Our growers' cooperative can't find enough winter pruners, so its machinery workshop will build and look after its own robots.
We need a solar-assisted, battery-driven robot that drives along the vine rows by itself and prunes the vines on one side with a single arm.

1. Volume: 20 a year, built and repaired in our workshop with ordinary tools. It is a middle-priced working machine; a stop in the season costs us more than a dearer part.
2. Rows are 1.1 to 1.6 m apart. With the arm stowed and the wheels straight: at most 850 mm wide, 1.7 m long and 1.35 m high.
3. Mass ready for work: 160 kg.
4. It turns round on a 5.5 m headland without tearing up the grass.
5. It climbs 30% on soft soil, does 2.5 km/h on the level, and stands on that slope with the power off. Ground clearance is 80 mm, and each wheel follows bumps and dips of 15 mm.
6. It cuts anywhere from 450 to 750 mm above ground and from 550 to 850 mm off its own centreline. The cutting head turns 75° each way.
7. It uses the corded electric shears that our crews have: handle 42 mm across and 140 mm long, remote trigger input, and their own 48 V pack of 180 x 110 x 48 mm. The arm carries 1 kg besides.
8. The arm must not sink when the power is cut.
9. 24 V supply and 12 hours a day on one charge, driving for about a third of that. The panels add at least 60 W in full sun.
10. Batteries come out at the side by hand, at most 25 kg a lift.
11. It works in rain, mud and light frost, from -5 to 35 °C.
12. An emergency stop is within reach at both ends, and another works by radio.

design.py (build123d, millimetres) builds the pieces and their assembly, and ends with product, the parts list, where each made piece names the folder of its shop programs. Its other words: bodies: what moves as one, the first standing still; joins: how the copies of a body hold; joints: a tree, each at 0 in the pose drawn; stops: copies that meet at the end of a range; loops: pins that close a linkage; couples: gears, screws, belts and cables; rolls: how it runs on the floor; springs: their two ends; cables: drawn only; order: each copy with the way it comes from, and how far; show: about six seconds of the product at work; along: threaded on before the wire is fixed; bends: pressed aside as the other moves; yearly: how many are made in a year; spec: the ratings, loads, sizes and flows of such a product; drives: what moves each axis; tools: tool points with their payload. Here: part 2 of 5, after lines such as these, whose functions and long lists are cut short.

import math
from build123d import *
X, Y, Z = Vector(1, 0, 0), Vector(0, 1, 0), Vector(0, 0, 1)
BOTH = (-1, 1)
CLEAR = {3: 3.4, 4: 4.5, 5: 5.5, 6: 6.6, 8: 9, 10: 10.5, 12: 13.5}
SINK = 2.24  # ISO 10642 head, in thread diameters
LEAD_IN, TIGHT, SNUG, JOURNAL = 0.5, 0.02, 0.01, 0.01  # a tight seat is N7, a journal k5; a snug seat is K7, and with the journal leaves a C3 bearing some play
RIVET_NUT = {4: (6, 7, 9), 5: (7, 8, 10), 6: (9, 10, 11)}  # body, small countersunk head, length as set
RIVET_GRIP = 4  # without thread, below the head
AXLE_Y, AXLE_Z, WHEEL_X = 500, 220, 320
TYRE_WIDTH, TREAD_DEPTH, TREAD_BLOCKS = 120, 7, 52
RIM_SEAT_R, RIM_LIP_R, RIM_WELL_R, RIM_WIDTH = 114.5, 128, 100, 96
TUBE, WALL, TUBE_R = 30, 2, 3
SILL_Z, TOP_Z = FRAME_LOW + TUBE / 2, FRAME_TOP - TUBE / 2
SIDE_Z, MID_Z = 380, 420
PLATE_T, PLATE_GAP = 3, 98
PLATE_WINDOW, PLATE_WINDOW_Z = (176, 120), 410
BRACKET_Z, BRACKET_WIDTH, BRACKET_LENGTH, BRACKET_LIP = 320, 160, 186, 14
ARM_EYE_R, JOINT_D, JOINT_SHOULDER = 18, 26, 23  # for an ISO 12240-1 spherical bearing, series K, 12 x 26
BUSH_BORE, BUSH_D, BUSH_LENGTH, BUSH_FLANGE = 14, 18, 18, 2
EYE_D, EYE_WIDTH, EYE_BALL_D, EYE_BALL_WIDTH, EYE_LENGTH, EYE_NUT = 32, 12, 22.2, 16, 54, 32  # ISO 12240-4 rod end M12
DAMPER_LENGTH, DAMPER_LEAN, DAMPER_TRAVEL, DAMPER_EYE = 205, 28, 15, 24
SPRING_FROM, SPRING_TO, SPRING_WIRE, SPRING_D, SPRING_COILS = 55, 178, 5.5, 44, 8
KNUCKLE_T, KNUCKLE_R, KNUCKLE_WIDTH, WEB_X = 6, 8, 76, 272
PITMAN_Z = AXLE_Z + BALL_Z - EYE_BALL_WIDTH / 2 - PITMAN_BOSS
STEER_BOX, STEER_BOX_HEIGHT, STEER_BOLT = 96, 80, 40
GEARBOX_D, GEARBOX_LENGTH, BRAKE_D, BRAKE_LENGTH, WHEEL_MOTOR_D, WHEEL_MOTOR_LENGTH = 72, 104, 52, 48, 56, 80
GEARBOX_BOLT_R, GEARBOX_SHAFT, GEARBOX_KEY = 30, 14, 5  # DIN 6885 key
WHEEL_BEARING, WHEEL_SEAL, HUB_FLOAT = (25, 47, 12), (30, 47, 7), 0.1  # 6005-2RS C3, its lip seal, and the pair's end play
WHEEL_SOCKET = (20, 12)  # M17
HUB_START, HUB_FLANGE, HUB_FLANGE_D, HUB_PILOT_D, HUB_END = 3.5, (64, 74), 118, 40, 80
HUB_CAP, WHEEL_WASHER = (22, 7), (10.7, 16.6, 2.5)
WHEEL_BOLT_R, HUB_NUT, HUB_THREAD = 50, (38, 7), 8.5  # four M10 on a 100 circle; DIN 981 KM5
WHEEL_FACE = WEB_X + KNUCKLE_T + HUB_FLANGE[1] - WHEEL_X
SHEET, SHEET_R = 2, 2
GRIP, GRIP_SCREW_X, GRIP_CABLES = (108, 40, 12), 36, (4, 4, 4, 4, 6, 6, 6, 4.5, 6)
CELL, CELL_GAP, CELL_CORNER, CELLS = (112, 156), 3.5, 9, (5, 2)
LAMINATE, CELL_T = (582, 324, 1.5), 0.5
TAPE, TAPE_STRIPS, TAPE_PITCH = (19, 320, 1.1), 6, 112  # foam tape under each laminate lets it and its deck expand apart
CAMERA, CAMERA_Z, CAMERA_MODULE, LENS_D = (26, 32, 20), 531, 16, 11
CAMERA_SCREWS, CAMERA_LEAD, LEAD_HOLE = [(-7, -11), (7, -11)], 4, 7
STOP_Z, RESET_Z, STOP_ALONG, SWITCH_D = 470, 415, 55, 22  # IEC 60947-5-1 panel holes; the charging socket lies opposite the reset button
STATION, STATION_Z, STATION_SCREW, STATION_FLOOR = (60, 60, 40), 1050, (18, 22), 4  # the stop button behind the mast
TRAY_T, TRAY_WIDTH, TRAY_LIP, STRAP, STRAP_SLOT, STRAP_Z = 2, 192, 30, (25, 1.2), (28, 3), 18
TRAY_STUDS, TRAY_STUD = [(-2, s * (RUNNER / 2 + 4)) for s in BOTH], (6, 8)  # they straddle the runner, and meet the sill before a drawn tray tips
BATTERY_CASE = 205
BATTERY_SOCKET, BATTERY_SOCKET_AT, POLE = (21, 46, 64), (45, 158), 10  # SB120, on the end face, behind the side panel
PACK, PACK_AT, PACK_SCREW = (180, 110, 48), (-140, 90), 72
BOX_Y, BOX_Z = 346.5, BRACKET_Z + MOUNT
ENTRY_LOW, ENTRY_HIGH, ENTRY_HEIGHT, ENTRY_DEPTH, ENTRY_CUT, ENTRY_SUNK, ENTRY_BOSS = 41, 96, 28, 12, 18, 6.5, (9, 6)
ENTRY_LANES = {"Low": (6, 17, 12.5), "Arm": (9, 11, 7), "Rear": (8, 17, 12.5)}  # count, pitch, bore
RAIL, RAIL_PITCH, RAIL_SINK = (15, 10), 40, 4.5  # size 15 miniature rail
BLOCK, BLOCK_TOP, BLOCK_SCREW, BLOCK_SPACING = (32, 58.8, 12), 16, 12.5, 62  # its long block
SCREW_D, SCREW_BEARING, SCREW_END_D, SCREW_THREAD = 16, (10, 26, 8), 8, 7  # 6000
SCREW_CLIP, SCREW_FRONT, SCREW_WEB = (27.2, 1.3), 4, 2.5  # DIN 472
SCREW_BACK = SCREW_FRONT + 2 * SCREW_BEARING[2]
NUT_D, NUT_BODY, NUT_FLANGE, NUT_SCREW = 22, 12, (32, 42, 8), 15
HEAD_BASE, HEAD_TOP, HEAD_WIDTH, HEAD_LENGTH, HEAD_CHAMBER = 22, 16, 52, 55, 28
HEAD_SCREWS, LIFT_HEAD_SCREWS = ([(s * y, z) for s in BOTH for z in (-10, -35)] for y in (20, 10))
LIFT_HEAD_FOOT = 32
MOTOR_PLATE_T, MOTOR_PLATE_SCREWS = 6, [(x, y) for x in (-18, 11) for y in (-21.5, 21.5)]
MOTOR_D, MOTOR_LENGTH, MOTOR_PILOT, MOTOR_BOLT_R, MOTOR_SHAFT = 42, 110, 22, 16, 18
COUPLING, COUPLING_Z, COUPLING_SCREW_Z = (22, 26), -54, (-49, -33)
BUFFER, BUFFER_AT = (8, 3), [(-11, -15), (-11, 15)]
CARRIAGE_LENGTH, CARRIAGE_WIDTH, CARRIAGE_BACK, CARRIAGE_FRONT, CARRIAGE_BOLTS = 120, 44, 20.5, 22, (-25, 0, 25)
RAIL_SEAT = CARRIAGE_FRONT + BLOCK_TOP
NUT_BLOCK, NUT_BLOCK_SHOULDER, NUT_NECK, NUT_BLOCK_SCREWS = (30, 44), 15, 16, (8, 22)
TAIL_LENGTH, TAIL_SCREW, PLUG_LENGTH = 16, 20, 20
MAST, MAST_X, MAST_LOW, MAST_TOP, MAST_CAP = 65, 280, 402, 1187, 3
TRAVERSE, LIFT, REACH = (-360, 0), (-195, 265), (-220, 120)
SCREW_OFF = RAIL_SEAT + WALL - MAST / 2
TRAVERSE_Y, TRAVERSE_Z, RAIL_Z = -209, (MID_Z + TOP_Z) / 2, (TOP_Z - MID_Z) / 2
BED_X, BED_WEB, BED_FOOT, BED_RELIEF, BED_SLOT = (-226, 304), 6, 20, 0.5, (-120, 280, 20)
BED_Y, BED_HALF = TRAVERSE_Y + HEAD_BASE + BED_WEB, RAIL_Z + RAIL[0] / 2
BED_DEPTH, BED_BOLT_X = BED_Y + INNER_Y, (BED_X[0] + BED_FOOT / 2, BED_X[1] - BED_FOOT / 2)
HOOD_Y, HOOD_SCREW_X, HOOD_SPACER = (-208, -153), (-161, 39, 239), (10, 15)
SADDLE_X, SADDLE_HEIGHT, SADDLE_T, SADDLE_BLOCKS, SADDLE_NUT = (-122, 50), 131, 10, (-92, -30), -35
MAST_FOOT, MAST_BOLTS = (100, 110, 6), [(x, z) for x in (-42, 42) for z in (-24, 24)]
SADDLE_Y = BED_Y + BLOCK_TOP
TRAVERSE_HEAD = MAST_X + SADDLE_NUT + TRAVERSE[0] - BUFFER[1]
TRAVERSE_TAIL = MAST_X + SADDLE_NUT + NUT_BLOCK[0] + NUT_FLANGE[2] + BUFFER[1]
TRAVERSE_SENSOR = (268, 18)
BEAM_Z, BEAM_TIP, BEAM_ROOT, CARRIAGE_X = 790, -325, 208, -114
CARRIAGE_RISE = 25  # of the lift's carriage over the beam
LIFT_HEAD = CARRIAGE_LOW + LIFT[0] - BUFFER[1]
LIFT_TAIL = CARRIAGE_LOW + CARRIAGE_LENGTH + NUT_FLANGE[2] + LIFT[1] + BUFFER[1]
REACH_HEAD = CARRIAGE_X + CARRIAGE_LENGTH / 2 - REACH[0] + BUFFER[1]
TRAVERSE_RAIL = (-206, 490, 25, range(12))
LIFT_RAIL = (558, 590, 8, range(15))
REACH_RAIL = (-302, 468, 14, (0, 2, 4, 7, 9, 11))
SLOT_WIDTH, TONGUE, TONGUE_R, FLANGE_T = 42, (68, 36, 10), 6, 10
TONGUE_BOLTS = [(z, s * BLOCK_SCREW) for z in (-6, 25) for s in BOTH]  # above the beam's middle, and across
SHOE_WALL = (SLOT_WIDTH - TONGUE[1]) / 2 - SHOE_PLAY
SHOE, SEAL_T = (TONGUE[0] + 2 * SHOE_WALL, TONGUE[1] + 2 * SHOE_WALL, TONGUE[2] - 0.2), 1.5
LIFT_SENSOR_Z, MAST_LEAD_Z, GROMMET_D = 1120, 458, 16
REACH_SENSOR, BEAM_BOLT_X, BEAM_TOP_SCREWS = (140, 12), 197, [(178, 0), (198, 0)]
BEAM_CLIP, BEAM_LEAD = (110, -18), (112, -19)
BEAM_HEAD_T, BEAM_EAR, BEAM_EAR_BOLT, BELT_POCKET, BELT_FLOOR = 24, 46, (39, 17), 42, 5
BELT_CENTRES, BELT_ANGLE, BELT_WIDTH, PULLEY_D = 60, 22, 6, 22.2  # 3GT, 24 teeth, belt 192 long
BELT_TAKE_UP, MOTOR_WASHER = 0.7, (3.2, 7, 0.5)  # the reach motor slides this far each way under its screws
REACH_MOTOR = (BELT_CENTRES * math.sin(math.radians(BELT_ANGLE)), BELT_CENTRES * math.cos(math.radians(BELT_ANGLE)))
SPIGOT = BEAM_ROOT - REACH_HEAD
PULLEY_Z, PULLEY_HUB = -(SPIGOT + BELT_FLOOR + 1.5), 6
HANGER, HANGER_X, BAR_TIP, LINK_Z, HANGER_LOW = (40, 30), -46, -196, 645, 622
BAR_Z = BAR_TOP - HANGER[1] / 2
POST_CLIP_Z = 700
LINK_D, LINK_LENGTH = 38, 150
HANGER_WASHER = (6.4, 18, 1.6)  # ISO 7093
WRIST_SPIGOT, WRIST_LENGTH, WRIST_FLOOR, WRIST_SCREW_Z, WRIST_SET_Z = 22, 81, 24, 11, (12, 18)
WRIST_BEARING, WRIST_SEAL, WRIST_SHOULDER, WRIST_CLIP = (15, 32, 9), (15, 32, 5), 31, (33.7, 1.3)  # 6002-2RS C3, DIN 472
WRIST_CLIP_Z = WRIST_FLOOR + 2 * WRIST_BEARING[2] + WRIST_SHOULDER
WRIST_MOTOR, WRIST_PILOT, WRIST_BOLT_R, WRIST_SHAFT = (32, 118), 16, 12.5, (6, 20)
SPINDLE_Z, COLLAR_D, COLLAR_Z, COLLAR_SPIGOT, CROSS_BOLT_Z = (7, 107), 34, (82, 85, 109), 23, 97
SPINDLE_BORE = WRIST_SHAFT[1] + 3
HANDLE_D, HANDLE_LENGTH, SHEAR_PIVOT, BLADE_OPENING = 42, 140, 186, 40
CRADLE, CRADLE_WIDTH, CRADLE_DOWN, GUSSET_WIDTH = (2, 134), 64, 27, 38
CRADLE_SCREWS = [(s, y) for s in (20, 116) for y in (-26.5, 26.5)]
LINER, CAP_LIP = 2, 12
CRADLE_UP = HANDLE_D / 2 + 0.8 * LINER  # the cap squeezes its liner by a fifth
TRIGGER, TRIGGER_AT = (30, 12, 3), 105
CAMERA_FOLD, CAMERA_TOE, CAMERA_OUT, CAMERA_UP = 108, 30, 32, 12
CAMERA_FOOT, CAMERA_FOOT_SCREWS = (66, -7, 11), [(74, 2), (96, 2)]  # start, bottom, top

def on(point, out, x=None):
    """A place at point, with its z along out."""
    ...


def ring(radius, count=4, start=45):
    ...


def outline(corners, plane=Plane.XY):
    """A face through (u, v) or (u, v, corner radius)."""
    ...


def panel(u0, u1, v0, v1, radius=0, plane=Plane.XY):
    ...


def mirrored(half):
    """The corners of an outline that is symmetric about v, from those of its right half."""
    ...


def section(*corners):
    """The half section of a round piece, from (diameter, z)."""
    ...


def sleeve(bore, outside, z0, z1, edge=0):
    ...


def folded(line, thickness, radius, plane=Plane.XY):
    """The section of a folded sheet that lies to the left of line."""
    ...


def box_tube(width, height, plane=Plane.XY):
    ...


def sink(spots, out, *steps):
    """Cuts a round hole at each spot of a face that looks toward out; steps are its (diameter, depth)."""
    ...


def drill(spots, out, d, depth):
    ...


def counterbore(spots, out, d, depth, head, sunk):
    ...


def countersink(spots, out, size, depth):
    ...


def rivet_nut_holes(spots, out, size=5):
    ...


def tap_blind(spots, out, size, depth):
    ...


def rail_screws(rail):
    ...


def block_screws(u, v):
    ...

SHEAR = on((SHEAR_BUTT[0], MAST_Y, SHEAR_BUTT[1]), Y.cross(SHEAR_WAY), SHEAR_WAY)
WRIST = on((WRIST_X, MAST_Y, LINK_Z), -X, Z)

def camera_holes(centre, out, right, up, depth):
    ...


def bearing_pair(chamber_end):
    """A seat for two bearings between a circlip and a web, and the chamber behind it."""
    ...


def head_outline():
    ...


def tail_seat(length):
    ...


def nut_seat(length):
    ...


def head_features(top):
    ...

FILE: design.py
def make_lift_head():
    """Its foot stands on the wall that carries the rail, so the tube's size doesn't come between screw and nut."""
    half, foot = HEAD_WIDTH / 2, LIFT_HEAD_FOOT / 2
    with BuildPart() as part:
        extrude(outline([(-HEAD_BASE, -half, 2), (HEAD_TOP, -half, 2), (RAIL_SEAT, -foot, 2), (RAIL_SEAT, foot, 2), (HEAD_TOP, half, 2), (-HEAD_BASE, half, 2)]), -HEAD_LENGTH)
        head_features(RAIL_SEAT)
        tap_blind([(RAIL_SEAT, *p) for p in LIFT_HEAD_SCREWS], X, 5, 11.5)
    return part.part


def make_motor_plate():
    with BuildPart() as part:
        extrude(head_outline(), MOTOR_PLATE_T)
        drill([(0, 0, MOTOR_PLATE_T)], Z, MOTOR_PILOT + 0.1, MOTOR_PLATE_T)
        countersink([(*p, MOTOR_PLATE_T) for p in ring(MOTOR_BOLT_R)], Z, 3, MOTOR_PLATE_T)
        drill([(*p, MOTOR_PLATE_T) for p in MOTOR_PLATE_SCREWS], Z, CLEAR[3], MOTOR_PLATE_T)
    return part.part


def make_tail_block():
    with BuildPart() as part:
        extrude(head_outline(), TAIL_LENGTH)
        tail_seat(TAIL_LENGTH)
        tap_blind([(-HEAD_BASE, s * TAIL_SCREW, TAIL_LENGTH / 2) for s in BOTH], -X, 5, 11.5)
    return part.part


PLUG = MAST - 2 * WALL - 0.6


def plug_outline():
    return panel(1 - CARRIAGE_BACK, RAIL_SEAT, -PLUG / 2, PLUG / 2, 3)


def make_end_plug():
    with BuildPart() as part:
        extrude(plug_outline(), PLUG_LENGTH)
        tail_seat(PLUG_LENGTH)
        for s in BOTH:
            tap_blind([(SCREW_OFF, s * PLUG / 2, PLUG_LENGTH / 2)], Y * s, 6, 12)
    return part.part


CARRIAGE_SCREWS = [p for s in BOTH for p in block_screws(0, (CARRIAGE_LENGTH + s * BLOCK_SPACING) / 2)]


def make_carriage():
    with BuildPart() as part:
        extrude(panel(-CARRIAGE_BACK, CARRIAGE_FRONT, -CARRIAGE_WIDTH / 2, CARRIAGE_WIDTH / 2), CARRIAGE_LENGTH)
        nut_seat(CARRIAGE_LENGTH)
        counterbore([(-CARRIAGE_BACK, *p) for p in CARRIAGE_SCREWS], -X, CLEAR[3], CARRIAGE_BACK + CARRIAGE_FRONT, 6.5, 11)
        drill([(-CARRIAGE_BACK, 0, CARRIAGE_LENGTH / 2 + z) for z in CARRIAGE_BOLTS], -X, 6, CARRIAGE_BACK)
        tap_blind([(-CARRIAGE_BACK, y, CARRIAGE_LENGTH / 2 - CARRIAGE_RISE + z) for z, y in TONGUE_BOLTS], -X, 6, 16.5)
    return part.part


def make_nut_block():
    """Its neck reaches through the bed's slot to the saddle."""
    tip, half, neck = TRAVERSE_Y - SADDLE_Y, NUT_BLOCK[1] / 2, NUT_NECK / 2
    side = [(HEAD_TOP, half, 2), (-NUT_BLOCK_SHOULDER, half, 2), (-NUT_BLOCK_SHOULDER, neck, 6.5), (tip, neck, 1)]
    with BuildPart() as part:
        extrude(outline(side + [(x, -y, r) for x, y, r in reversed(side)]), NUT_BLOCK[0])
        nut_seat(NUT_BLOCK[0])
        tap_blind([(tip, 0, z) for z in NUT_BLOCK_SCREWS], -X, 5, 13)
    return part.part


BED_SCREWS = [(TRAVERSE_HEAD + z, y) for y, z in HEAD_SCREWS] + [(TRAVERSE_TAIL + TAIL_LENGTH / 2, s * TAIL_SCREW) for s in BOTH]
BED_BOLTS = [(x, s * RAIL_Z) for x in BED_BOLT_X for s in BOTH]


def make_traverse_bed():
    """A channel that stands on four feet, with both rails on its face and the screw shut in behind it; y points down."""
    (start, end), inside, (low, high, width) = BED_X, RAIL_Z - RAIL[0] / 2, BED_SLOT
    with BuildPart() as part:
        extrude(panel(start, end, -BED_HALF, BED_HALF, 2), -BED_DEPTH)
        extrude(panel(start, end, -inside, inside, plane=Plane.XY.offset(-BED_WEB)), -BED_DEPTH, mode=Mode.SUBTRACT)
        extrude(panel(start + BED_FOOT, end - BED_FOOT, -BED_HALF, BED_HALF, plane=Plane.XY.offset(-BED_DEPTH)), BED_RELIEF, mode=Mode.SUBTRACT)
        extrude(panel(low, high, -width / 2, width / 2, 7), -BED_WEB, mode=Mode.SUBTRACT)
        tap_blind([(x, s * RAIL_Z) for x in rail_screws(TRAVERSE_RAIL) for s in BOTH], Z, 3, 7.5)
        drill(BED_SCREWS, Z, CLEAR[5], BED_WEB)
        drill(BED_BOLTS, Z, CLEAR[6], BED_DEPTH)
        countersink([TRAVERSE_SENSOR], Z, 4, BED_WEB)
        tap_blind([(x, -BED_HALF, -BED_DEPTH / 2) for x in HOOD_SCREW_X], -Y, 5, 9.5)
    return part.part


def make_rail_hood():
    with BuildPart() as part:
        extrude(panel(*BED_X, *HOOD_Y, 4), SHEET)
        drill([(x, BED_Y - BED_DEPTH / 2, SHEET) for x in HOOD_SCREW_X], Z, CLEAR[5], SHEET)
    return part.part


SADDLE_SCREWS = [p for x in SADDLE_BLOCKS for z in (MID_Z, TOP_Z) for p in block_screws(x, z - TRAVERSE_Z)]
SADDLE_NUT_SCREWS = [(SADDLE_NUT + x, 0) for x in NUT_BLOCK_SCREWS]


def make_saddle():
    with BuildPart() as part:
        extrude(panel(*SADDLE_X, -SADDLE_HEIGHT / 2, SADDLE_HEIGHT / 2, 3), SADDLE_T)
        counterbore([(*p, SADDLE_T) for p in SADDLE_SCREWS], Z, CLEAR[3], SADDLE_T, 6.5, 3.5)
        counterbore([(*p, SADDLE_T) for p in SADDLE_NUT_SCREWS], Z, CLEAR[5], SADDLE_T, 9.5, 5.5)
        drill([(*p, SADDLE_T) for p in MAST_BOLTS], Z, 6, SADDLE_T)
    return part.part


# Mast and beam

SLOT = (BEAM_Z + LIFT[0] - TONGUE[0] / 2 - 6, BEAM_Z + LIFT[1] + TONGUE[0] / 2 + 6)
SLOT_R = TONGUE_R + SHOE_WALL
STATION_SCREWS = [(s * STATION_SCREW[0], s * STATION_SCREW[1]) for s in BOTH]


def make_mast():
    half = MAST / 2
    with BuildPart() as part:
        extrude(box_tube(MAST, MAST, Plane.XY.offset(MAST_LOW)), MAST_TOP - MAST_LOW)
        extrude(panel(-SLOT_WIDTH / 2, SLOT_WIDTH / 2, *SLOT, SLOT_R, Plane.YZ.offset(-half)), 2 * WALL, mode=Mode.SUBTRACT)
        drill([(half, 0, z) for z in rail_screws(LIFT_RAIL)], X, CLEAR[4], 2 * WALL)
        drill([(half, y, LIFT_HEAD + z) for y, z in LIFT_HEAD_SCREWS], X, CLEAR[5], 2 * WALL)
        for s in BOTH:
            drill([(0, s * half, LIFT_TAIL + PLUG_LENGTH / 2)], Y * s, CLEAR[6], 2 * WALL)
        drill([(0, half, LIFT_SENSOR_Z)], Y, CLEAR[4], 2 * WALL)
        drill([(-SCREW_OFF, half, MAST_LEAD_Z)], Y, GROMMET_D, 2 * WALL)
        rivet_nut_holes([(x, half, STATION_Z - z) for x, z in STATION_SCREWS], Y, 4)
    return part.part


def make_mast_foot():
    with BuildPart() as part:
        with BuildSketch():
            RectangleRounded(*MAST_FOOT[:2], 4)
            with Locations(*MAST_BOLTS):
                Circle(CLEAR[6] / 2, mode=Mode.SUBTRACT)
        extrude(amount=MAST_FOOT[2])
    return part.part


def make_beam():
    half = MAST / 2
    with BuildPart() as part:
        extrude(folded([(half, -half), (half, half), (-half, half), (-half, -half)], WALL, SHEET_R, Plane.YZ.offset(BEAM_TIP)), BEAM_ROOT - BEAM_TIP)
        drill([(x, 0, half) for x in rail_screws(REACH_RAIL)], Z, CLEAR[4], WALL)
        drill([(*p, half) for p in BEAM_TOP_SCREWS], Z, CLEAR[5], WALL)
        for s in BOTH:
            drill([(BEAM_TIP + PLUG_LENGTH / 2, s * half, 0)], Y * s, CLEAR[6], WALL)
            drill([(BEAM_BOLT_X, s * half, 0)], Y * s, CLEAR[8], WALL)
        drill([(REACH_SENSOR[0], -half, REACH_SENSOR[1])], -Y, CLEAR[4], WALL)
        drill([(BEAM_CLIP[0], half, BEAM_CLIP[1])], Y, CLEAR[4], WALL)
        drill([(*BEAM_LEAD, half)], Z, LEAD_HOLE, WALL)
    return part.part


EAR_BOLTS = [(SCREW_OFF + a * BEAM_EAR_BOLT[0], b * BEAM_EAR_BOLT[1]) for a in BOTH for b in BOTH]


def root_outline(z):
    """The beam's root, with the wing that carries the reach motor."""
    low, high, half, (x, y), wing = SCREW_OFF - BEAM_EAR, SCREW_OFF + BEAM_EAR, MAST / 2, REACH_MOTOR, BELT_POCKET / 2 + 4
    return outline([(low, -half, 12), (high, -half, 12), (high, half, 20), (x + wing, y + wing, 20), (x - wing + 4, y + wing, 20), (low, half, 12)], Plane.XY.offset(z))


def make_beam_head():
    back = SPIGOT + BEAM_HEAD_T
    motor = Vector(*REACH_MOTOR)
    with BuildPart() as part:
        extrude(plug_outline(), -SPIGOT)
        extrude(root_outline(-SPIGOT), -BEAM_HEAD_T)
        bearing_pair(back)
        with BuildSketch(Plane.XY.offset(-back)):
            SlotCenterPoint(motor / 2, motor, BELT_POCKET)
        extrude(amount=BEAM_HEAD_T - BELT_FLOOR, mode=Mode.SUBTRACT)
        floor = Z * -(SPIGOT + BELT_FLOOR)
        drill([motor + floor], -Z, MOTOR_PILOT + 2 * BELT_TAKE_UP, BELT_FLOOR)
        drill([motor + floor + Vector(*p) for p in ring(MOTOR_BOLT_R)], -Z, 3 + 2 * BELT_TAKE_UP, BELT_FLOOR)
        for x, y, out, depth in ((SCREW_OFF - BEAM_EAR, 0, -X, 25), (motor.X, motor.Y + BELT_POCKET / 2 + 4, Y, 10)):
            drill([(x, y, PULLEY_Z - PULLEY_HUB / 2)], out, 4.5, depth)  # for the pulleys' set screws
        drill([(*p, -back) for p in EAR_BOLTS], -Z, CLEAR[6], BEAM_HEAD_T)
        tap_blind([(RAIL_SEAT, y, REACH_HEAD - x) for x, y in BEAM_TOP_SCREWS], X, 5, 11.5)
        for s in BOTH:
            tap_blind([(SCREW_OFF, s * PLUG / 2, REACH_HEAD - BEAM_BOLT_X)], Y * s, 8, 12)
    return part.part


def make_beam_flange():
    """Closes the belt's pocket, and reaches through the mast's slot to the lift carriage."""
    with BuildPart() as part:
        extrude(root_outline(0), -FLANGE_T)
        with BuildSketch(Plane.XY.offset(-FLANGE_T)):
            with Locations((SCREW_OFF, 0)):
                RectangleRounded(*TONGUE[:2], TONGUE_R)
        extrude(amount=-TONGUE[2])
        countersink([(SCREW_OFF + x, y) for x, y in TONGUE_BOLTS], Z, 6, FLANGE_T + TONGUE[2])
        drill([(*p, 0) for p in EAR_BOLTS], Z, 6, FLANGE_T)
    return part.part


def make_slot_shoe():
    """Shut in on the flange's tongue. It runs in the mast's slot, and takes a sideways push on the arm off the rail."""
    with BuildPart() as part:
        with BuildSketch():
            RectangleRounded(*SHOE[:2], SLOT_R)
            RectangleRounded(TONGUE[0] - 0.05, TONGUE[1] - 0.05, TONGUE_R, mode=Mode.SUBTRACT)
        extrude(amount=SHOE[2])
    return part.part


# Wrist


def make_hanger_bar():
    half = HANGER[1] / 2
    with BuildPart() as part:
        extrude(box_tube(*HANGER, Plane.YZ.offset(BAR_TIP - HANGER_X)), HANGER_X - BAR_TIP + HANGER[1])
        split(bisect_by=Plane((0, 0, 0), z_dir=(-1, 0, 1)))
        bolts = [CARRIAGE_X + x - HANGER_X for x in CARRIAGE_BOLTS]
        drill([(x, 0, half) for x in bolts], Z, CLEAR[6], 2 * WALL)
        drill([(x, 0, -half) for x in bolts], -Z, HANGER_WASHER[1] + 1, 2 * WALL)  # for the bolts, their washers and the key
    return part.part


def make_hanger_post():
    half = HANGER[1] / 2
    with BuildPart() as part:
        extrude(box_tube(*HANGER[::-1], Plane.XY.offset(HANGER_LOW - BAR_Z)), BAR_Z - HANGER_LOW + HANGER[1])
        split(bisect_by=Plane((0, 0, 0), z_dir=(1, 0, -1)))
        for s in BOTH:
            drill([(s * half, 0, LINK_Z - BAR_Z)], X * s, GROMMET_D, 2 * WALL)
        rivet_nut_holes([(0, HANGER[0] / 2, POST_CLIP_Z - BAR_Z)], Y, 4)
    return part.part


CAMERA_WAY = Vector(math.sin(math.radians(CAMERA_TOE)), -math.cos(math.radians(CAMERA_TOE)))
CAMERA_ROOT = Vector(CAMERA_FOLD, -CRADLE_WIDTH / 2)
ARM_CAMERA = Plane(CAMERA_ROOT + CAMERA_WAY * CAMERA_OUT + Z * CAMERA_UP, x_dir=Z, z_dir=Z.cross(CAMERA_WAY))


def make_camera_plate():
    """In the cradle's coordinates: a foot on its side, and an ear that faces the jaws."""
    (start, low, high), half, length = CAMERA_FOOT, CAMERA[0] / 2, CAMERA[1] / 2 + 1
    tip = CAMERA_ROOT + CAMERA_WAY * (CAMERA_OUT + length)
    line = [(tip.X, tip.Y), (CAMERA_ROOT.X, CAMERA_ROOT.Y), (start, CAMERA_ROOT.Y)]
    with BuildPart() as part:
        extrude(folded(line, WALL, SHEET_R, Plane.XY.offset(low)), high - low)
        extrude(panel(-half, half, -length, length, 3, ARM_CAMERA), -WALL)
        camera_holes(ARM_CAMERA.origin, ARM_CAMERA.z_dir, Z, ARM_CAMERA.y_dir, WALL)
        drill([(s, CAMERA_ROOT.Y - WALL, z) for s, z in CAMERA_FOOT_SCREWS], -Y, CLEAR[3], WALL)
    return part.part


WRIST_SCREW_WAYS = (-X, Y)


def make_link_tube():
    with BuildPart() as part:
        revolve(sleeve(LINK_D - 2 * WALL, LINK_D, WRIST_SPIGOT - LINK_LENGTH, WRIST_SPIGOT))
        for out in WRIST_SCREW_WAYS:
            drill([out * (LINK_D / 2) + Z * WRIST_SCREW_Z], out, CLEAR[4], 2 * WALL)
    return part.part


WRIST_SPIGOT_D = LINK_D - 2 * WALL - 0.3


def make_wrist_housing():
    seat, end, (groove, width), clip = WRIST_BEARING[1] - SNUG, WRIST_LENGTH, WRIST_CLIP, WRIST_CLIP_Z
    with BuildPart() as part:
        revolve(section((WRIST_PILOT, 0), (WRIST_SPIGOT_D - 2, 0), (WRIST_SPIGOT_D, 1), (WRIST_SPIGOT_D, WRIST_SPIGOT), (LINK_D, WRIST_SPIGOT), (LINK_D, end - 1), (LINK_D - 2, end),
                        (seat + 1, end), (seat, end - LEAD_IN), (seat, clip + width), (groove, clip + width), (groove, clip), (seat, clip), (seat, WRIST_FLOOR),
                        (seat - 5, WRIST_FLOOR), (seat - 5, WRIST_FLOOR - 1), (WRIST_PILOT, WRIST_FLOOR - 1)))
        counterbore([(*p, WRIST_FLOOR) for p in ring(WRIST_BOLT_R)], Z, CLEAR[3], WRIST_FLOOR, 6, 4)
        for out in WRIST_SCREW_WAYS:
            drill([out * (WRIST_SPIGOT_D / 2) + Z * WRIST_SCREW_Z], out, 4, WRIST_SPIGOT_D / 2)
        drill([(WRIST_SPIGOT_D / 2, 0, z) for z in WRIST_SET_Z], X, 4.5, WRIST_SPIGOT_D / 2)  # for the spindle's set screws
    return part.part


def make_wrist_spindle():
    d, (start, end), low = WRIST_BEARING[0] + JOURNAL, SPINDLE_Z, WRIST_FLOOR + WRIST_BEARING[2]
    with BuildPart() as part:
        revolve(section((0, start), (d - 1, start), (d, start + LEAD_IN), (d, low), (d + 4, low), (d + 4, low + WRIST_SHOULDER), (d, low + WRIST_SHOULDER),
                        (d, end - 1), (d - 2, end), (0, end)))
        deep = SPINDLE_BORE - start
        sink([(0, 0, start)], -Z, (WRIST_SHAFT[0], 0), (WRIST_SHAFT[0], deep), (0, deep + 0.3 * WRIST_SHAFT[0]))
        drill([(d / 2, 0, z) for z in WRIST_SET_Z], X, 4, d / 2)
        drill([(0, d / 2, CROSS_BOLT_Z)], Y, 5.1, d)
    return part.part


def make_wrist_collar():
    bore, (start, step, end) = WRIST_BEARING[0] + 0.1, COLLAR_Z
    with BuildPart() as part:
        revolve(section((bore + 1, start), (COLLAR_D - 2, start), (COLLAR_D, start + 1), (COLLAR_D, step), (COLLAR_SPIGOT, step), (COLLAR_SPIGOT, end - 1),
                        (COLLAR_SPIGOT - 2, end), (bore, end), (bore, start + LEAD_IN)))
        drill([(0, COLLAR_SPIGOT / 2, CROSS_BOLT_Z)], Y, 5.1, COLLAR_SPIGOT)
    return part.part


def from_wrist(x, y, z):
    """A point given about the wrist's axis, in the shears' own coordinates."""
    return (SHEAR.inverse() * WRIST * Pos(x, y, z)).position


def trigger_outline(play=0):
    """The housing of the shears' trigger, which keys the handle in the cradle."""
    length, width, _ = TRIGGER
    return panel(TRIGGER_AT - length / 2 - play, TRIGGER_AT + length / 2 + play, -width / 2 - play, width / 2 + play, 3)


def make_cradle():
    """x runs along the handle from its butt, z up from its axis."""
    (start, end), half, hub = CRADLE, CRADLE_WIDTH / 2, GUSSET_WIDTH / 2
    low, high = from_wrist(-hub - 1, 0, COLLAR_Z[1]), from_wrist(hub + 1, 0, COLLAR_Z[1])
    axis = from_wrist(0, 0, 0) - from_wrist(0, 0, 1)
    with BuildPart() as part:
        extrude(outline([(-half, -CRADLE_DOWN, 20), (half, -CRADLE_DOWN, 20), (half, CRADLE_UP, SHEET_R), (-half, CRADLE_UP, SHEET_R)], Plane.YZ.offset(start)), end - start)
        extrude(outline([(low.X, low.Z, 4), (end - 6, -CRADLE_DOWN + 1), (end - 6, -12), (start, -12), (high.X, high.Z, 2)], Plane.XZ), hub, both=True)
        with BuildSketch(Plane.YZ.offset(-20)):
            with Locations((0, HANDLE_D / 2)):
                SlotCenterToCenter(HANDLE_D, HANDLE_D, rotation=90)
        extrude(amount=end + 20, mode=Mode.SUBTRACT)
        extrude(trigger_outline(0.3), -(HANDLE_D / 2 + TRIGGER[2] + 0.5), mode=Mode.SUBTRACT)
        sink([from_wrist(0, 0, COLLAR_Z[1])], axis, (COLLAR_SPIGOT + 1.6, 0), (COLLAR_SPIGOT + 0.4, 0.6), (COLLAR_SPIGOT + 0.4, COLLAR_Z[2] - COLLAR_Z[1] + 1))
        drill([from_wrist(0, 0, CROSS_BOLT_Z) + Y * hub], Y, 5.3, GUSSET_WIDTH)
        drill([(*p, CRADLE_UP) for p in CRADLE_SCREWS], Z, 5, 12)
        drill([(s, -half, z) for s, z in CAMERA_FOOT_SCREWS], -Y, 2.3, 9)
    return part.part


def make_shear_cap():
    half = CRADLE_WIDTH / 2 + 0.4
    with BuildPart() as part:
        extrude(folded([(-half, SHEET - CAP_LIP), (-half, 0), (half, 0), (half, SHEET - CAP_LIP)], SHEET, SHEET_R, Plane.YZ), HANDLE_LENGTH - 2)
        drill([(*p, SHEET) for p in CRADLE_SCREWS], Z, CLEAR[4], SHEET)
    return part.part


# Standard parts

SCREW_STANDARD = {"Cap screw": "ISO4762", "Button screw": "ISO7380", "Countersunk screw": "ISO10642", "Hex bolt": "ISO4017", "Set screw": "ISO4026"}
CAP_HEAD = {3: 5.5, 4: 7, 5: 8.5, 6: 10, 8: 13, 10: 16, 12: 18}
BUTTON_HEAD = {3: 5.7, 4: 7.6, 5: 9.5, 6: 10.5, 8: 14}
FLATS = {4: 7, 5: 8, 8: 13, 10: 16, 12: 18}


def hexagon(flats, z=0):
    return outline(ring(flats / math.sqrt(3), 6, 0), Plane.XY.offset(z))


def make_screw(kind, d, length):
    tip = [(0, -length), (0.8 * d, -length), (d, 0.1 * d - length)]
    with BuildPart() as part:
        if kind == "Cap screw":
            revolve(section(*tip, (d, 0), (CAP_HEAD[d], 0), (CAP_HEAD[d], 0.9 * d), (CAP_HEAD[d] - 0.2 * d, d), (0, d)))
            extrude(hexagon(0.8 * d, d), -0.55 * d, mode=Mode.SUBTRACT)
        elif kind == "Button screw":
            revolve(section(*tip, (d, 0), (BUTTON_HEAD[d], 0), (BUTTON_HEAD[d], 0.08 * d), (0.85 * BUTTON_HEAD[d], 0.3 * d), (0.8 * d, 0.55 * d), (0, 0.55 * d)))
            extrude(hexagon(0.6 * d, 0.55 * d), -0.4 * d, mode=Mode.SUBTRACT)
        elif kind == "Countersunk screw":
            revolve(section(*tip, (d, (1 - SINK) * d / 2), (SINK * d, 0), (0, 0)))
            extrude(hexagon(0.6 * d), -0.4 * d, mode=Mode.SUBTRACT)
        elif kind == "Hex bolt":
            revolve(section(*tip, (d, 0), (0, 0)))
            extrude(hexagon(FLATS[d]), 0.65 * d)
        else:
            revolve(section(*tip, (d, 0), (0, 0)))
            extrude(hexagon(0.5 * d), -0.4 * d, mode=Mode.SUBTRACT)
    return part.part


def make_tapping_screw():
    with BuildPart() as part:
        revolve(section((0, -9.5), (0.6, -9.5), (2.9, -7.2), (2.9, 0), (5.5, 0), (5.5, 1.4), (3.6, 2.4), (0, 2.4)))
    return part.part


def make_nut(d, height, collar=0):
    with BuildPart() as part:
        extrude(hexagon(FLATS[d]), height)
        if collar:
            revolve(section((0, height), (0.93 * FLATS[d], height), (0.8 * FLATS[d], height + collar), (0, height + collar)))
        drill([(0, 0, height + collar)], Z, d, height + collar)
    return part.part


def make_ring(bore, outside, height, z=0):
    """Washers, standoffs, inserts, pads and the like."""
    with BuildPart() as part:
        revolve(sleeve(bore, outside, z, z + height))
    return part.part


def make_bearing(size, inner):
    bore, outside, width = size
    between = bore + 0.32 * (outside - bore)
    with BuildPart() as part:
        revolve(sleeve(bore, between, 0, width) if inner else sleeve(between + 0.5, outside, 0, width, 0.3))
    return part.part


def make_lip_seal(size):
    bore, outside, width = size
    with BuildPart() as part:
        revolve(section((outside, 0), (outside, width), (bore + 3, width), (bore, 2), (bore, 1), (bore + 2, 1), (bore + 5, width - 1.5), (outside - 3, width - 1.5), (outside - 3, 0)))
    return part.part


def make_circlip(groove):
    with BuildPart() as part:
        with BuildSketch():
            Circle(groove / 2)
            with Locations((0.5, 0)):
                Circle(groove / 2 - 2.7, mode=Mode.SUBTRACT)
            with Locations((groove / 2, 0)):
                Rectangle(10, 7, mode=Mode.SUBTRACT)
        extrude(amount=1.2)
    return part.part


def make_hub_nut():
    with BuildPart() as part:
        revolve(section((WHEEL_BEARING[0], 0), (HUB_NUT[0], 0), (HUB_NUT[0], HUB_NUT[1] - 2), (31, HUB_NUT[1]), (WHEEL_BEARING[0], HUB_NUT[1])))
        with PolarLocations(HUB_NUT[0] / 2, 4):
            Box(4, 5, 2 * HUB_NUT[1], mode=Mode.SUBTRACT)
    return part.part


def make_hub_cap():
    d, length = HUB_CAP
    with BuildPart() as part:
        revolve(section((0, 0), (d, 0), (d, -length), (d - 3, -length), (d - 3, -1.5), (0, -1.5)))
    return part.part


def make_key(width, length):
    with BuildPart() as part:
        with BuildSketch(Plane.YZ):
            SlotOverall(length, width, rotation=90)
        extrude(amount=width)
    return part.part

def make_buffer():
    with BuildPart() as part:
        revolve(section((0, 0), (BUFFER[0], 0), (BUFFER[0] - 1.3, -BUFFER[1]), (0, -BUFFER[1])))
    return part.part


def entry_lanes(kind):
    count, pitch, _ = ENTRY_LANES[kind]
    return [(k - (count - 1) / 2) * pitch for k in range(count)]


def entry_cut(kind):
    """Half the width of the wall's cut-out, which passes the leads' plugs."""
    count, pitch, _ = ENTRY_LANES[kind]
    return count * pitch / 2


def entry_screws(kind):
    return [s * (entry_cut(kind) + 8) for s in BOTH]


def make_cable_entry(kind):
    """Its halves close round ready-made leads; the slit inserts that seal on them are drawn open"""
    half = entry_screws(kind)[1] + 7
    with BuildPart() as part:
        extrude(panel(-half, half, -ENTRY_HEIGHT / 2, ENTRY_HEIGHT / 2, 3), ENTRY_DEPTH)
        drill([(x, 0, ENTRY_DEPTH) for x in entry_lanes(kind)], Z, ENTRY_LANES[kind][2], ENTRY_DEPTH)
        counterbore([(x, 0, ENTRY_DEPTH) for x in entry_screws(kind)], Z, CLEAR[4], ENTRY_DEPTH, 8, ENTRY_SUNK)
    return part.part


def make_grommet(hole, bore, wall=WALL):
    with BuildPart() as part:
        revolve(section((bore, 1.5), (1.3 * hole, 1.5), (1.3 * hole, 0), (hole, 0), (hole, -wall), (hole + 1.6, -wall), (hole, -wall - 1.5), (bore, -wall - 1.5)))
    return part.part


def make_window_grommet(width, low, high, radius, wall):
    window = lambda grow, z: panel(-width / 2 - grow, width / 2 + grow, low - grow, high + grow, radius + grow, Plane.XY.offset(z))
    with BuildPart() as part:
        extrude(window(3, wall), 1.5)
        extrude(window(0, 0), wall)
        extrude(window(0.8, 0), -1.5)
        extrude(window(-2, 0), 2 * wall, both=True, mode=Mode.SUBTRACT)
    return part.part


def make_plate_grommet():
    width, height = PLATE_WINDOW
    return make_window_grommet(width, PLATE_WINDOW_Z - height / 2, PLATE_WINDOW_Z + height / 2, 12, PLATE_T)


def make_rivet_nut(size):
    body, head, length = RIVET_NUT[size]
    with BuildPart() as part:  # without the fold that setting raises behind the wall
        revolve(section((size + 0.4, 0), (head, 0), (body, (body - head) / 2), (body, LEAD_IN - length), (body - 1, -length), (size, -length), (size, -RIVET_GRIP), (size + 0.4, -RIVET_GRIP)))
    return part.part


def make_stud():
    d, length = TRAY_STUD
    with BuildPart() as part:
        revolve(section((0, 0), (d, 0), (d, length - 0.1 * d), (0.8 * d, length), (0, length)))
    return part.part


def make_cord_grip():
    """About its screws, with y up. Its halves and the inserts that squeeze the cables are drawn as one"""
    (width, height, depth), lane = GRIP, BOX_Z + ENTRY_HIGH - MID_Z
    with BuildPart() as part:
        extrude(panel(-width / 2, width / 2, -10, height - 10, 3), depth)
        drill([(s * GRIP_SCREW_X, 0, depth) for s in BOTH], Z, CLEAR[5], depth)
        for x, d in zip(entry_lanes("Arm"), GRIP_CABLES):
            drill([(x, lane, depth)], Z, d + 0.1, depth)
    return part.part


def make_slot_seal(slot, width, gap):
    """Two lips that meet over a slot along y, drawn as they are parted; gap: middle, length, width, corner radius."""
    (low, high), (middle, length, across, radius) = slot, gap
    with BuildPart() as part:
        extrude(panel(-width / 2, width / 2, low - 3, high + 3, 6), SEAL_T)
        with BuildSketch():
            with Locations((0, (low + high) / 2)):
                Rectangle(0.4, high - low)
            with Locations((0, middle)):
                RectangleRounded(across, length, radius)
        extrude(amount=SEAL_T, mode=Mode.SUBTRACT)
    return part.part


def make_mast_seal():
    """Its lips are parted by hand to grease the screw and the rail."""
    return make_slot_seal(SLOT, SLOT_WIDTH + 12, (BEAM_Z, SHOE[0] + 0.2, SHOE[1] + 0.2, SLOT_R))


def make_bed_seal():
    return make_slot_seal(BED_SLOT[:2], BED_SLOT[2] + 12, (MAST_X + SADDLE_NUT + NUT_BLOCK[0] / 2, NUT_BLOCK[0] + 0.6, NUT_NECK + 0.2, 0.1))


TIE_BASE = 2


def make_tie_mount(bore, length, tube=0):
    """With its tie closed round the leads, which run along x; tube: the diameter that its foot is hollowed to."""
    with BuildPart() as part:
        with BuildSketch(Plane.YZ):
            with Locations((0, 0 if tube else TIE_BASE / 2)):
                Rectangle(16, 2 * TIE_BASE if tube else TIE_BASE)
            if tube:
                with Locations((0, -tube / 2)):
                    Circle(tube / 2, mode=Mode.SUBTRACT)
        extrude(amount=length / 2, both=True)
        with BuildSketch(Plane.YZ):
            with Locations((0, TIE_BASE + bore / 2 + 0.2)):
                Circle(bore / 2 + 1)
                Circle(bore / 2, mode=Mode.SUBTRACT)
        extrude(amount=length / 4, both=True)
    return part.part


CLIP_EYE = (16, 9, 16)  # bore, and its middle off the wall and below the screw


def make_cable_clip():
    bore, off, below = CLIP_EYE
    with BuildPart() as part:
        with BuildSketch(Plane.YZ):
            with Locations((-below, off)):
                Circle(bore / 2 + 1)
            with Locations((-below, 0)):
                Rectangle(below + 6, 2, align=Align.MIN)
            with Locations((-below, off)):
                Circle(bore / 2, mode=Mode.SUBTRACT)
        extrude(amount=6, both=True)
        drill([(0, 0, 2)], Z, CLEAR[4], 2)
    return part.part


# Wheels and suspension units


def make_tyre():
    r, half, bead = AXLE_Z, TYRE_WIDTH / 2, RIM_WIDTH / 2
    outside = [(2 * RIM_SEAT_R, bead - 10), (2 * RIM_SEAT_R, bead), (2 * RIM_LIP_R + 2, bead), (310, half, 30), (2 * r - 26, half - 1, 16), (2 * r, 24, 90)]
    inside = [(2 * r - 30, 0), (2 * r - 42, half - 13, 14), (310, half - 8), (2 * RIM_LIP_R, bead - 10)]
    across = lambda side: [(c[0], -c[1], *c[2:]) for c in reversed(side)]
    floor = lambda z: r - TREAD_DEPTH - max(abs(z) - 22, 0) * 0.38
    with BuildPart() as part:
        revolve(section(*outside, *across(outside), *across(inside)[:-1], *inside[1:]))
        for s in BOTH:
            revolve(section((2 * floor(0), s * 14), (2 * r + 2, s * 13), (2 * r + 2, s * 22), (2 * floor(0), s * 21)), mode=Mode.SUBTRACT)
        # Three rows of blocks, the middle one half a pitch on
        gaps = [Solid.extrude(panel(floor(0), r + 2, -16, 16, plane=Plane.XZ.offset(4)), Y * 8).rotate(Axis.Z, 180 / TREAD_BLOCKS)]
        for s in BOTH:
            shoulder = [(floor(0), s * 19), (floor(45), s * 45), (r - 36, s * (half - 3)), (r - 36, s * (half + 2)), (r + 2, s * (half + 2)), (r + 2, s * 19)]
            gaps.append(Solid.extrude(outline(shoulder, Plane.XZ.offset(5)), Y * 10))
        add([gap.rotate(Axis.Z, 360 * k / TREAD_BLOCKS) for k in range(TREAD_BLOCKS) for gap in gaps], mode=Mode.SUBTRACT)
    return part.part


def make_rim():
    half, t = RIM_WIDTH / 2, 2
    line = [(RIM_LIP_R, -half), (RIM_SEAT_R, -half), (RIM_SEAT_R, -26), (RIM_WELL_R, -18), (RIM_WELL_R, 6), (RIM_SEAT_R, 14), (RIM_SEAT_R, half), (RIM_LIP_R, half)]
    disc = [(HUB_PILOT_D / 2 + 0.2, WHEEL_FACE), (66, WHEEL_FACE), (84, WHEEL_FACE + 9), (RIM_SEAT_R - 1, WHEEL_FACE - 8)]
    with BuildPart() as part:
        revolve(folded(line, t, 0, Plane.XZ))
        revolve(folded(disc, 3, 0, Plane.XZ) & section((0, -half), (2 * RIM_SEAT_R - 1, -half), (2 * RIM_SEAT_R - 1, half), (0, half)))
        drill([(*p, WHEEL_FACE + 3) for p in ring(WHEEL_BOLT_R, start=0)], Z, CLEAR[10], 3)
        drill([(*p, half) for p in ring(86, 8, 22.5)], Z, 22, 30)
    return part.part


GEARBOX_PILOT, GEARBOX_SHAFT_END, GEARBOX_KEY_AT = 3, 43, (25, 32)
BRAKE_Z = -KNUCKLE_T - GEARBOX_LENGTH
WHEEL_MOTOR_Z = BRAKE_Z - BRAKE_LENGTH


def make_wheel_gearbox():
    face, d = -KNUCKLE_T, GEARBOX_D
    with BuildPart() as part:
        revolve(section((0, BRAKE_Z), (d - 8, BRAKE_Z), (d, BRAKE_Z + 4), (d, face - 1), (d - 2, face), (WHEEL_BEARING[1] - 0.05, face), (WHEEL_BEARING[1] - 0.05, GEARBOX_PILOT - 1),
                        (WHEEL_BEARING[1] - 2, GEARBOX_PILOT), (GEARBOX_SHAFT + 0.1, GEARBOX_PILOT), (GEARBOX_SHAFT + 0.1, -30), (0, -30)))
        drill([(*p, face) for p in ring(GEARBOX_BOLT_R)], Z, 5, 11)
    return part.part


def make_keyed_shaft(d, z0, z1, key, key_at, shoulder=None):
    """A gearbox's output, with the seat of its DIN 6885 key toward +x."""
    middle, length = key_at
    with BuildPart() as part:
        revolve(section((0, z0), (d, z0), (d, z1 - LEAD_IN), (d - 1, z1), (0, z1)))
        if shoulder:
            revolve(section((0, z0), (shoulder[0], z0), (shoulder[0], shoulder[1]), (0, shoulder[1])))
            drill([(0, 0, z1)], Z, 8, 19)
        add(make_key(key, length).moved(Pos(key_floor(d, key), 0, middle)), mode=Mode.SUBTRACT)
    return part.part


def key_floor(d, key):
    return d / 2 - {5: 3, 6: 3.5}[key]


def make_can(d, z0, z1):
    with BuildPart() as part:
        revolve(section((0, z0), (d, z0, 3), (d, z1, 1), (0, z1)))
    return part.part


def make_wheel_brake():
    """With the socket of the whole drive's lead, toward +x."""
    d, height = WHEEL_SOCKET
    with BuildPart() as part:
        add(make_can(BRAKE_D, WHEEL_MOTOR_Z, BRAKE_Z))
        with BuildSketch(Plane.YZ):
            with Locations((0, BRAKE_Z - BRAKE_LENGTH / 2)):
                Circle(d / 2)
        extrude(amount=BRAKE_D / 2 + height)
    return part.part


def make_bush():
    with BuildPart() as part:
        revolve(section((BUSH_BORE, 0), (24, 0), (24, -BUSH_FLANGE), (BUSH_D, -BUSH_FLANGE), (BUSH_D, LEAD_IN - BUSH_LENGTH), (BUSH_D - 1, -BUSH_LENGTH), (BUSH_BORE, -BUSH_LENGTH)))
    return part.part


def make_rod_end():
    with BuildPart() as part:
        revolve(sleeve(12, EYE_D, -EYE_WIDTH / 2, EYE_WIDTH / 2, 1.5))
        with Locations(on((0, 0, 0), -X)):
            with Locations((0, 0, 12)):
                Cylinder(6, EYE_LENGTH - 12, align=(Align.CENTER, Align.CENTER, Align.MIN))
        Sphere(EYE_BALL_D / 2 + 0.05, mode=Mode.SUBTRACT)
    return part.part


def make_ball_joint_ring():
    with BuildPart() as part:
        revolve(sleeve(12, JOINT_D, -EYE_WIDTH / 2, EYE_WIDTH / 2, 0.3))
        Sphere(EYE_BALL_D / 2 + 0.05, mode=Mode.SUBTRACT)
    return part.part


def make_rod_end_ball():
    with BuildPart() as part:
        Sphere(EYE_BALL_D / 2)
        Box(EYE_D, EYE_D, EYE_BALL_WIDTH, mode=Mode.INTERSECT)
        drill([(0, 0, EYE_BALL_WIDTH)], Z, 12.1, 2 * EYE_BALL_WIDTH)
    return part.part


PISTON = (20, 80, 90)


def damper_eye(z):
    with Locations(on((0, 0, z), Y)):
        Cylinder(12.5, DAMPER_EYE)
        Cylinder(BUSH_BORE / 2, DAMPER_EYE, mode=Mode.SUBTRACT)


def make_damper_body():
    (d, low, high), seat = PISTON, SPRING_FROM
    with BuildPart() as part:
        revolve(section((0, 10), (16, 10), (16, 22), (28, 26), (28, seat - 12), (36, seat - 12), (36, seat - 4), (SPRING_D + 2, seat - 4), (SPRING_D + 2, seat), (28, seat), (28, 122),
                        (12.1, 122), (12.1, high + DAMPER_TRAVEL), (d + 0.1, high + DAMPER_TRAVEL), (d + 0.1, low - DAMPER_TRAVEL), (0, low - DAMPER_TRAVEL)))
        damper_eye(0)
    return part.part


def make_damper_rod():
    (d, low, high), seat = PISTON, SPRING_TO
    with BuildPart() as part:
        revolve(section((0, low), (d, low), (d, high), (12, high), (12, seat - 18), (28, seat - 12), (28, seat), (SPRING_D + 2, seat), (SPRING_D + 2, seat + 4), (18, seat + 10),
                        (18, DAMPER_LENGTH - 9), (0, DAMPER_LENGTH - 9)))
        damper_eye(DAMPER_LENGTH)
    return part.part


def make_damper_spring():
    """Its ends are ground flat."""
    height = SPRING_TO - SPRING_FROM - SPRING_WIRE / 2
    path = Helix(height / SPRING_COILS, height, (SPRING_D - SPRING_WIRE) / 2, center=(0, 0, SPRING_WIRE / 4))
    with BuildPart() as part:
        sweep(Face(Wire.make_circle(SPRING_WIRE / 2, Plane(path @ 0, z_dir=path % 0))), path, is_frenet=True)
        split(bisect_by=Plane.XY)
        split(bisect_by=Plane.XY.offset(SPRING_TO - SPRING_FROM), keep=Keep.BOTTOM)
    return part.part


STEER_SHOULDER, STEER_CAN, STEER_CAN_Y = 25, (56, 104, 52), 20  # the can's diameter, length and height; it lies behind the column, clear of the tyre at full lock
STEER_SHAFT_END = BRACKET_Z - (PITMAN_Z - KNUCKLE_T) - 1
STEER_KEY_AT = (29, 32)


def make_steering_gearmotor():
    half, (d, length, height) = STEER_BOX / 2, STEER_CAN
    with BuildPart() as part:
        extrude(panel(-half, half, -half, half, 6), STEER_BOX_HEIGHT)
        revolve(section((0, STEER_BOX_HEIGHT), (40, STEER_BOX_HEIGHT), (40, STEER_BOX_HEIGHT + 12, 3), (0, STEER_BOX_HEIGHT + 12)))
        revolve(section((0, 0), (39.8, 0), (39.8, -PLATE_T), (0, -PLATE_T)))
        add(make_can(d, -length, 4).moved(on((-half, STEER_CAN_Y, height), X)))
        drill([(0, 0, -PLATE_T)], -Z, STEER_SHOULDER + 0.1, 60 + PLATE_T)
        drill([(a * STEER_BOLT, b * STEER_BOLT, 0) for a in BOTH for b in BOTH], -Z, 8, 16)
    return part.part


# Screw drives and arm units


def rail_section(play=0):
    w, h = RAIL[0] / 2 + play, RAIL[1] + play
    return outline(mirrored([(w, 0), (w, 5.5), (w - 1.2, 7), (w, 8.5), (w, h)]), Plane.YZ)


def rail_holes(rail, z):
    _, length, first, _ = rail
    return [(x, 0, z) for x in range(first, length - 5, RAIL_PITCH)]


def make_rail(rail, tapped=False):
    with BuildPart() as part:
        extrude(rail_section(), rail[1])
        if tapped:
            drill(rail_holes(rail, 0), -Z, 4, RAIL[1])
        else:
            counterbore(rail_holes(rail, RAIL[1]), Z, 3.5, RAIL[1], 6, RAIL_SINK)
    return part.part


def make_rail_block():
    width, length, height = BLOCK
    with BuildPart() as part:
        extrude(panel(-width / 2, width / 2, BLOCK_TOP - height, BLOCK_TOP, plane=Plane.YZ), length / 2, both=True)
        extrude(rail_section(0.05), length, both=True, mode=Mode.SUBTRACT)
        drill([(*p, BLOCK_TOP) for p in block_screws(0, 0)], Z, 3, 4.5)
    return part.part


def make_lead_screw(span, end, flat=X):
    """With its ends machined, as supplied; the tail's journal is k5. The trapezoidal thread is drawn plain"""
    seat, tail, thread = SCREW_BEARING[0], SCREW_BEARING[0] + JOURNAL, -SCREW_BACK - SCREW_THREAD
    with BuildPart() as part:
        revolve(section((0, end), (SCREW_END_D - 1, end), (SCREW_END_D, end + LEAD_IN), (SCREW_END_D, thread), (seat, thread), (seat, -SCREW_FRONT), (14, -SCREW_FRONT), (14, 1), (SCREW_D, 2), (SCREW_D, span - 1),
                        (14, span), (tail, span), (tail, span + 9.5), (tail - 1, span + 10), (0, span + 10)))
        extrude(panel(SCREW_END_D / 2 - 0.5, SCREW_END_D, -4, 4, plane=Plane((0, 0, end), flat, Z)), 11, mode=Mode.SUBTRACT)
    return part.part


def make_lead_nut():
    across, along, thick = NUT_FLANGE
    with BuildPart() as part:
        extrude(panel(1 - across / 2, across / 2, -along / 2, along / 2, 2), thick)
        revolve(section((0, -NUT_BODY), (NUT_D - 1, -NUT_BODY), (NUT_D, LEAD_IN - NUT_BODY), (NUT_D, 0), (0, 0)))
        drill([(0, 0, thick)], Z, SCREW_D + 0.2, thick + NUT_BODY)
        countersink([(0, s * NUT_SCREW, thick) for s in BOTH], Z, 4, thick)
    return part.part


def make_gearmotor(d, length, pilot, shaft, bolt_r):
    with BuildPart() as part:
        revolve(section((0, -length), (d - 4, -length, 2), (d - 4, 14 - length), (d - 1, 14 - length), (d - 1, -0.4 * length), (d, -0.4 * length), (d, 0), (pilot, 0), (pilot, 2),
                        (shaft + 0.1, 2), (shaft + 0.1, -15), (0, -15)))
        drill([(*p, 0) for p in ring(bolt_r)], Z, 3, 7)
    return part.part


def make_motor_shaft(d, length):
    with BuildPart() as part:
        revolve(section((0, -14.9), (d, -14.9), (d, length - LEAD_IN), (d - 1, length), (0, length)))
        extrude(panel(d / 2 - 0.5, d, -d, d, plane=Plane.XY.offset(5)), length, mode=Mode.SUBTRACT)
    return part.part


def make_coupling():
    d, length = COUPLING
    with BuildPart() as part:
        revolve(section((SCREW_END_D, 0), (d, 0), (d, 9), (d - 1, 9), (d - 1, length - 9), (d, length - 9), (d, length), (SCREW_END_D, length)))
        drill([(d / 2, 0, z - COUPLING_Z) for z in COUPLING_SCREW_Z], X, 4, d / 2)
    return part.part


def make_pulley():
    hub, teeth = PULLEY_HUB, BELT_WIDTH + 1
    with BuildPart() as part:
        revolve(section((SCREW_END_D, 0), (18, 0), (18, hub), (27, hub), (27, hub + 1), (PULLEY_D, hub + 1), (PULLEY_D, hub + 1 + teeth), (27, hub + 1 + teeth), (27, hub + 2 + teeth),
                        (SCREW_END_D, hub + 2 + teeth)))
        drill([(*p, hub + 1 + teeth) for p in ring(PULLEY_D / 2 - 0.3, 24, 0)], Z, 1.8, teeth)
        drill([(9, 0, hub / 2)], X, 3, 9)
    return part.part


def make_belt():
    with BuildPart() as part:
        with BuildSketch():
            with Locations((BELT_CENTRES / 2, 0)):
                SlotCenterToCenter(BELT_CENTRES, PULLEY_D + 2.6)
                SlotCenterToCenter(BELT_CENTRES, PULLEY_D, mode=Mode.SUBTRACT)
        extrude(amount=BELT_WIDTH)
    return part.part


def make_case(size, radius=3, size_tapped=0, tapped=(), depth=8):
    """A bought unit in a plain case, with tapped holes in its back."""
    with BuildPart() as part:
        with BuildSketch():
            RectangleRounded(*size[:2], radius)
        extrude(amount=size[2])
        chamfer(part.edges().group_by(Axis.Z)[-1], radius / 3)
        if tapped:
            drill(tapped, -Z, size_tapped, depth)
    return part.part


def make_tube_cap(width, height):
    x, y = width / 2 - WALL, height / 2 - WALL
    with BuildPart() as part:
        extrude(panel(-width / 2, width / 2, -height / 2, height / 2, TUBE_R), MAST_CAP)
        extrude(panel(-x, x, -y, y, 2), -12)
        extrude(panel(2 - x, x - 2, 2 - y, y - 2, 2), -12, mode=Mode.SUBTRACT)
    return part.part


def make_shear_handle():
    """Its motor pulls the blade through a ball screw and links, which aren't drawn"""
    d, length = HANDLE_D, HANDLE_LENGTH
    with BuildPart() as part:
        revolve(outline([(-26, 0), (-26, 5.5), (-7, 9), (-6, d / 2 - 4, 4), (2, d / 2, 6), (length, d / 2, 2), (length, 0)]), Axis.X)
        extrude(trigger_outline(), -(d / 2 + TRIGGER[2]))
    return part.part


HOOK_T, BLADE_T, SHEAR_TANG = 5, 3.5, 156


def make_shear_head():
    with BuildPart() as part:
        for along, across, high in ((0, 20, 19), (12, 22, 20), (24, 20, 16), (32, 15, 11)):
            with BuildSketch(Plane.YZ.offset(HANDLE_LENGTH + along)):
                Ellipse(across, high)
        loft()
        extrude(panel(SHEAR_TANG, SHEAR_PIVOT, -9, 9), -HOOK_T, mode=Mode.SUBTRACT)
    return part.part


def make_shear_hook():
    with BuildPart() as part:
        with BuildSketch():
            with BuildLine():
                Polyline((12, -3), (0, 9), (SHEAR_TANG - SHEAR_PIVOT, 9), (SHEAR_TANG - SHEAR_PIVOT, -9), (-8, -9), (4, -14))
                ThreePointArc((4, -14), (36, -24), (60, -6))
                Line((60, -6), (58, -3))
                ThreePointArc((58, -3), (36, -13), (12, -3))
            make_face()
            Circle(13)
        extrude(amount=-HOOK_T)
        Cylinder(5, BLADE_T + 0.2, align=(Align.CENTER, Align.CENTER, Align.MIN))
        extrude(hexagon(17, BLADE_T + 0.2), 6)
    return part.part


def make_shear_blade():
    """Its convex edge is bevelled from above."""
    with BuildPart() as part:
        for z, back in ((0.1, 0), (BLADE_T + 0.1, 9)):
            with BuildSketch(Plane.XY.offset(z)):
                with BuildLine():
                    ThreePointArc((8, back / 2 - 8), (35, back - 16), (58 - back, back / 2 - 5))
                    ThreePointArc((58 - back, back / 2 - 5), (32, 8), (3, 11))
                    Line((3, 11), (8, back / 2 - 8))
                make_face()
        loft(ruled=True)
        revolve(section((0, 0.1), (25, 0.1), (25, BLADE_T + 0.1), (0, BLADE_T + 0.1)))
        drill([(0, 0, BLADE_T + 1)], Z, 10.1, BLADE_T + 1)
    return part.part


# Electrics


def make_camera_module():
    half, front = CAMERA_MODULE / 2, CAMERA[2] - 3
    with BuildPart() as part:
        extrude(panel(-half, half, -half, half, 1, Plane.XY.offset(front)), -10)
        revolve(section((0, front), (LENS_D, front), (LENS_D, front + 5), (LENS_D - 3, front + 5), (LENS_D - 4, front + 4), (0, front + 4.6)))
    return part.part


def make_laminate_tape():
    with BuildPart() as part:
        with BuildSketch():
            Rectangle(*TAPE[:2])
        extrude(amount=TAPE[2])
    return part.part


def make_solar_backing():
    with BuildPart() as part:
        with BuildSketch():
            RectangleRounded(*LAMINATE[:2], 3)
        extrude(amount=LAMINATE[2])
    return part.part


def make_solar_cells():
    step = (CELL[0] + CELL_GAP, CELL[1] + CELL_GAP)
    with BuildPart() as part:
        with BuildSketch() as sketch:
            with GridLocations(*step, *CELLS):
                Rectangle(*CELL)
            chamfer(sketch.vertices(), CELL_CORNER)
            with GridLocations(step[0], 0, CELLS[0], 1):
                Rectangle(2, 2 * CELL_GAP)
            with GridLocations(step[0], 0, CELLS[0] - 1, 1):
                with Locations((0, step[1] / 2)):
                    Rectangle(2 * CELL_GAP, 2)
        extrude(amount=CELL_T)
    return part.part


def make_battery(size):
    (thick, width, length), (y, top) = BATTERY_SOCKET, BATTERY_SOCKET_AT
    with BuildPart() as part:
        with BuildSketch():
            RectangleRounded(*size, 8)
        extrude(amount=BATTERY_CASE)
        extrude(panel(size[0] / 2, size[0] / 2 + thick, y - width / 2, y + width / 2, plane=Plane.XY.offset(top)), -length)
        drill([((size[0] + thick) / 2, y + s * POLE, top) for s in BOTH], Z, 7, 12)
    return part.part


def make_battery_strap(size):
    """Its two ends are sewn loops round the tray's lips."""
    (width, t), half, top, lip, slot = STRAP, size[1] / 2, TRAY_T + BATTERY_CASE, TRAY_WIDTH / 2, STRAP_Z + STRAP_SLOT[1] / 2
    with BuildPart() as part:
        extrude(panel(-half - t, half + t, slot - t, top + t, t, Plane.YZ), width / 2, both=True)
        extrude(panel(-lip - t, lip + t, slot - t, TRAY_LIP + t, t, Plane.YZ), width / 2, both=True)
        extrude(panel(-50, -16, top, top + 7, 1, Plane.YZ), width / 2 + 3, both=True)
        for low, high in ((-lip, -half - t), (half + t, lip)):
            extrude(panel(low, high, slot, TRAY_LIP, plane=Plane.YZ), width, both=True, mode=Mode.SUBTRACT)
        extrude(panel(-half, half, 0, top, plane=Plane.YZ), width, both=True, mode=Mode.SUBTRACT)
    return part.part


def make_shear_battery():
    with BuildPart() as part:
        add(make_case(PACK, 6))
        with Locations(*[(s * 18.5, 0, PACK[2]) for s in BOTH]):
            Box(6, PACK[1] - 20, 4)
    return part.part


def make_stop_button():
    with BuildPart() as part:
        revolve(section((0, -40), (SWITCH_D, -40), (SWITCH_D, 0), (30, 0), (30, 9), (20, 9), (20, 18), (40, 18), (40, 25, 3), (24, 31, 12), (0, 31)))
    return part.part


def make_panel_fitting(d, height):
    """The reset button, and the charging socket with its cap on."""
    with BuildPart() as part:
        revolve(section((0, -40), (SWITCH_D, -40), (SWITCH_D, 0), (d, 0), (d, 4), (d - 5, 4), (d - 5, height, 2), (0, height)))
    return part.part


def make_stop_station():
    with BuildPart() as part:
        add(make_case(STATION, 6))
        counterbore([(*p, STATION[2]) for p in STATION_SCREWS], Z, CLEAR[4], STATION[2], 8, STATION[2] - STATION_FLOOR)
    return part.part
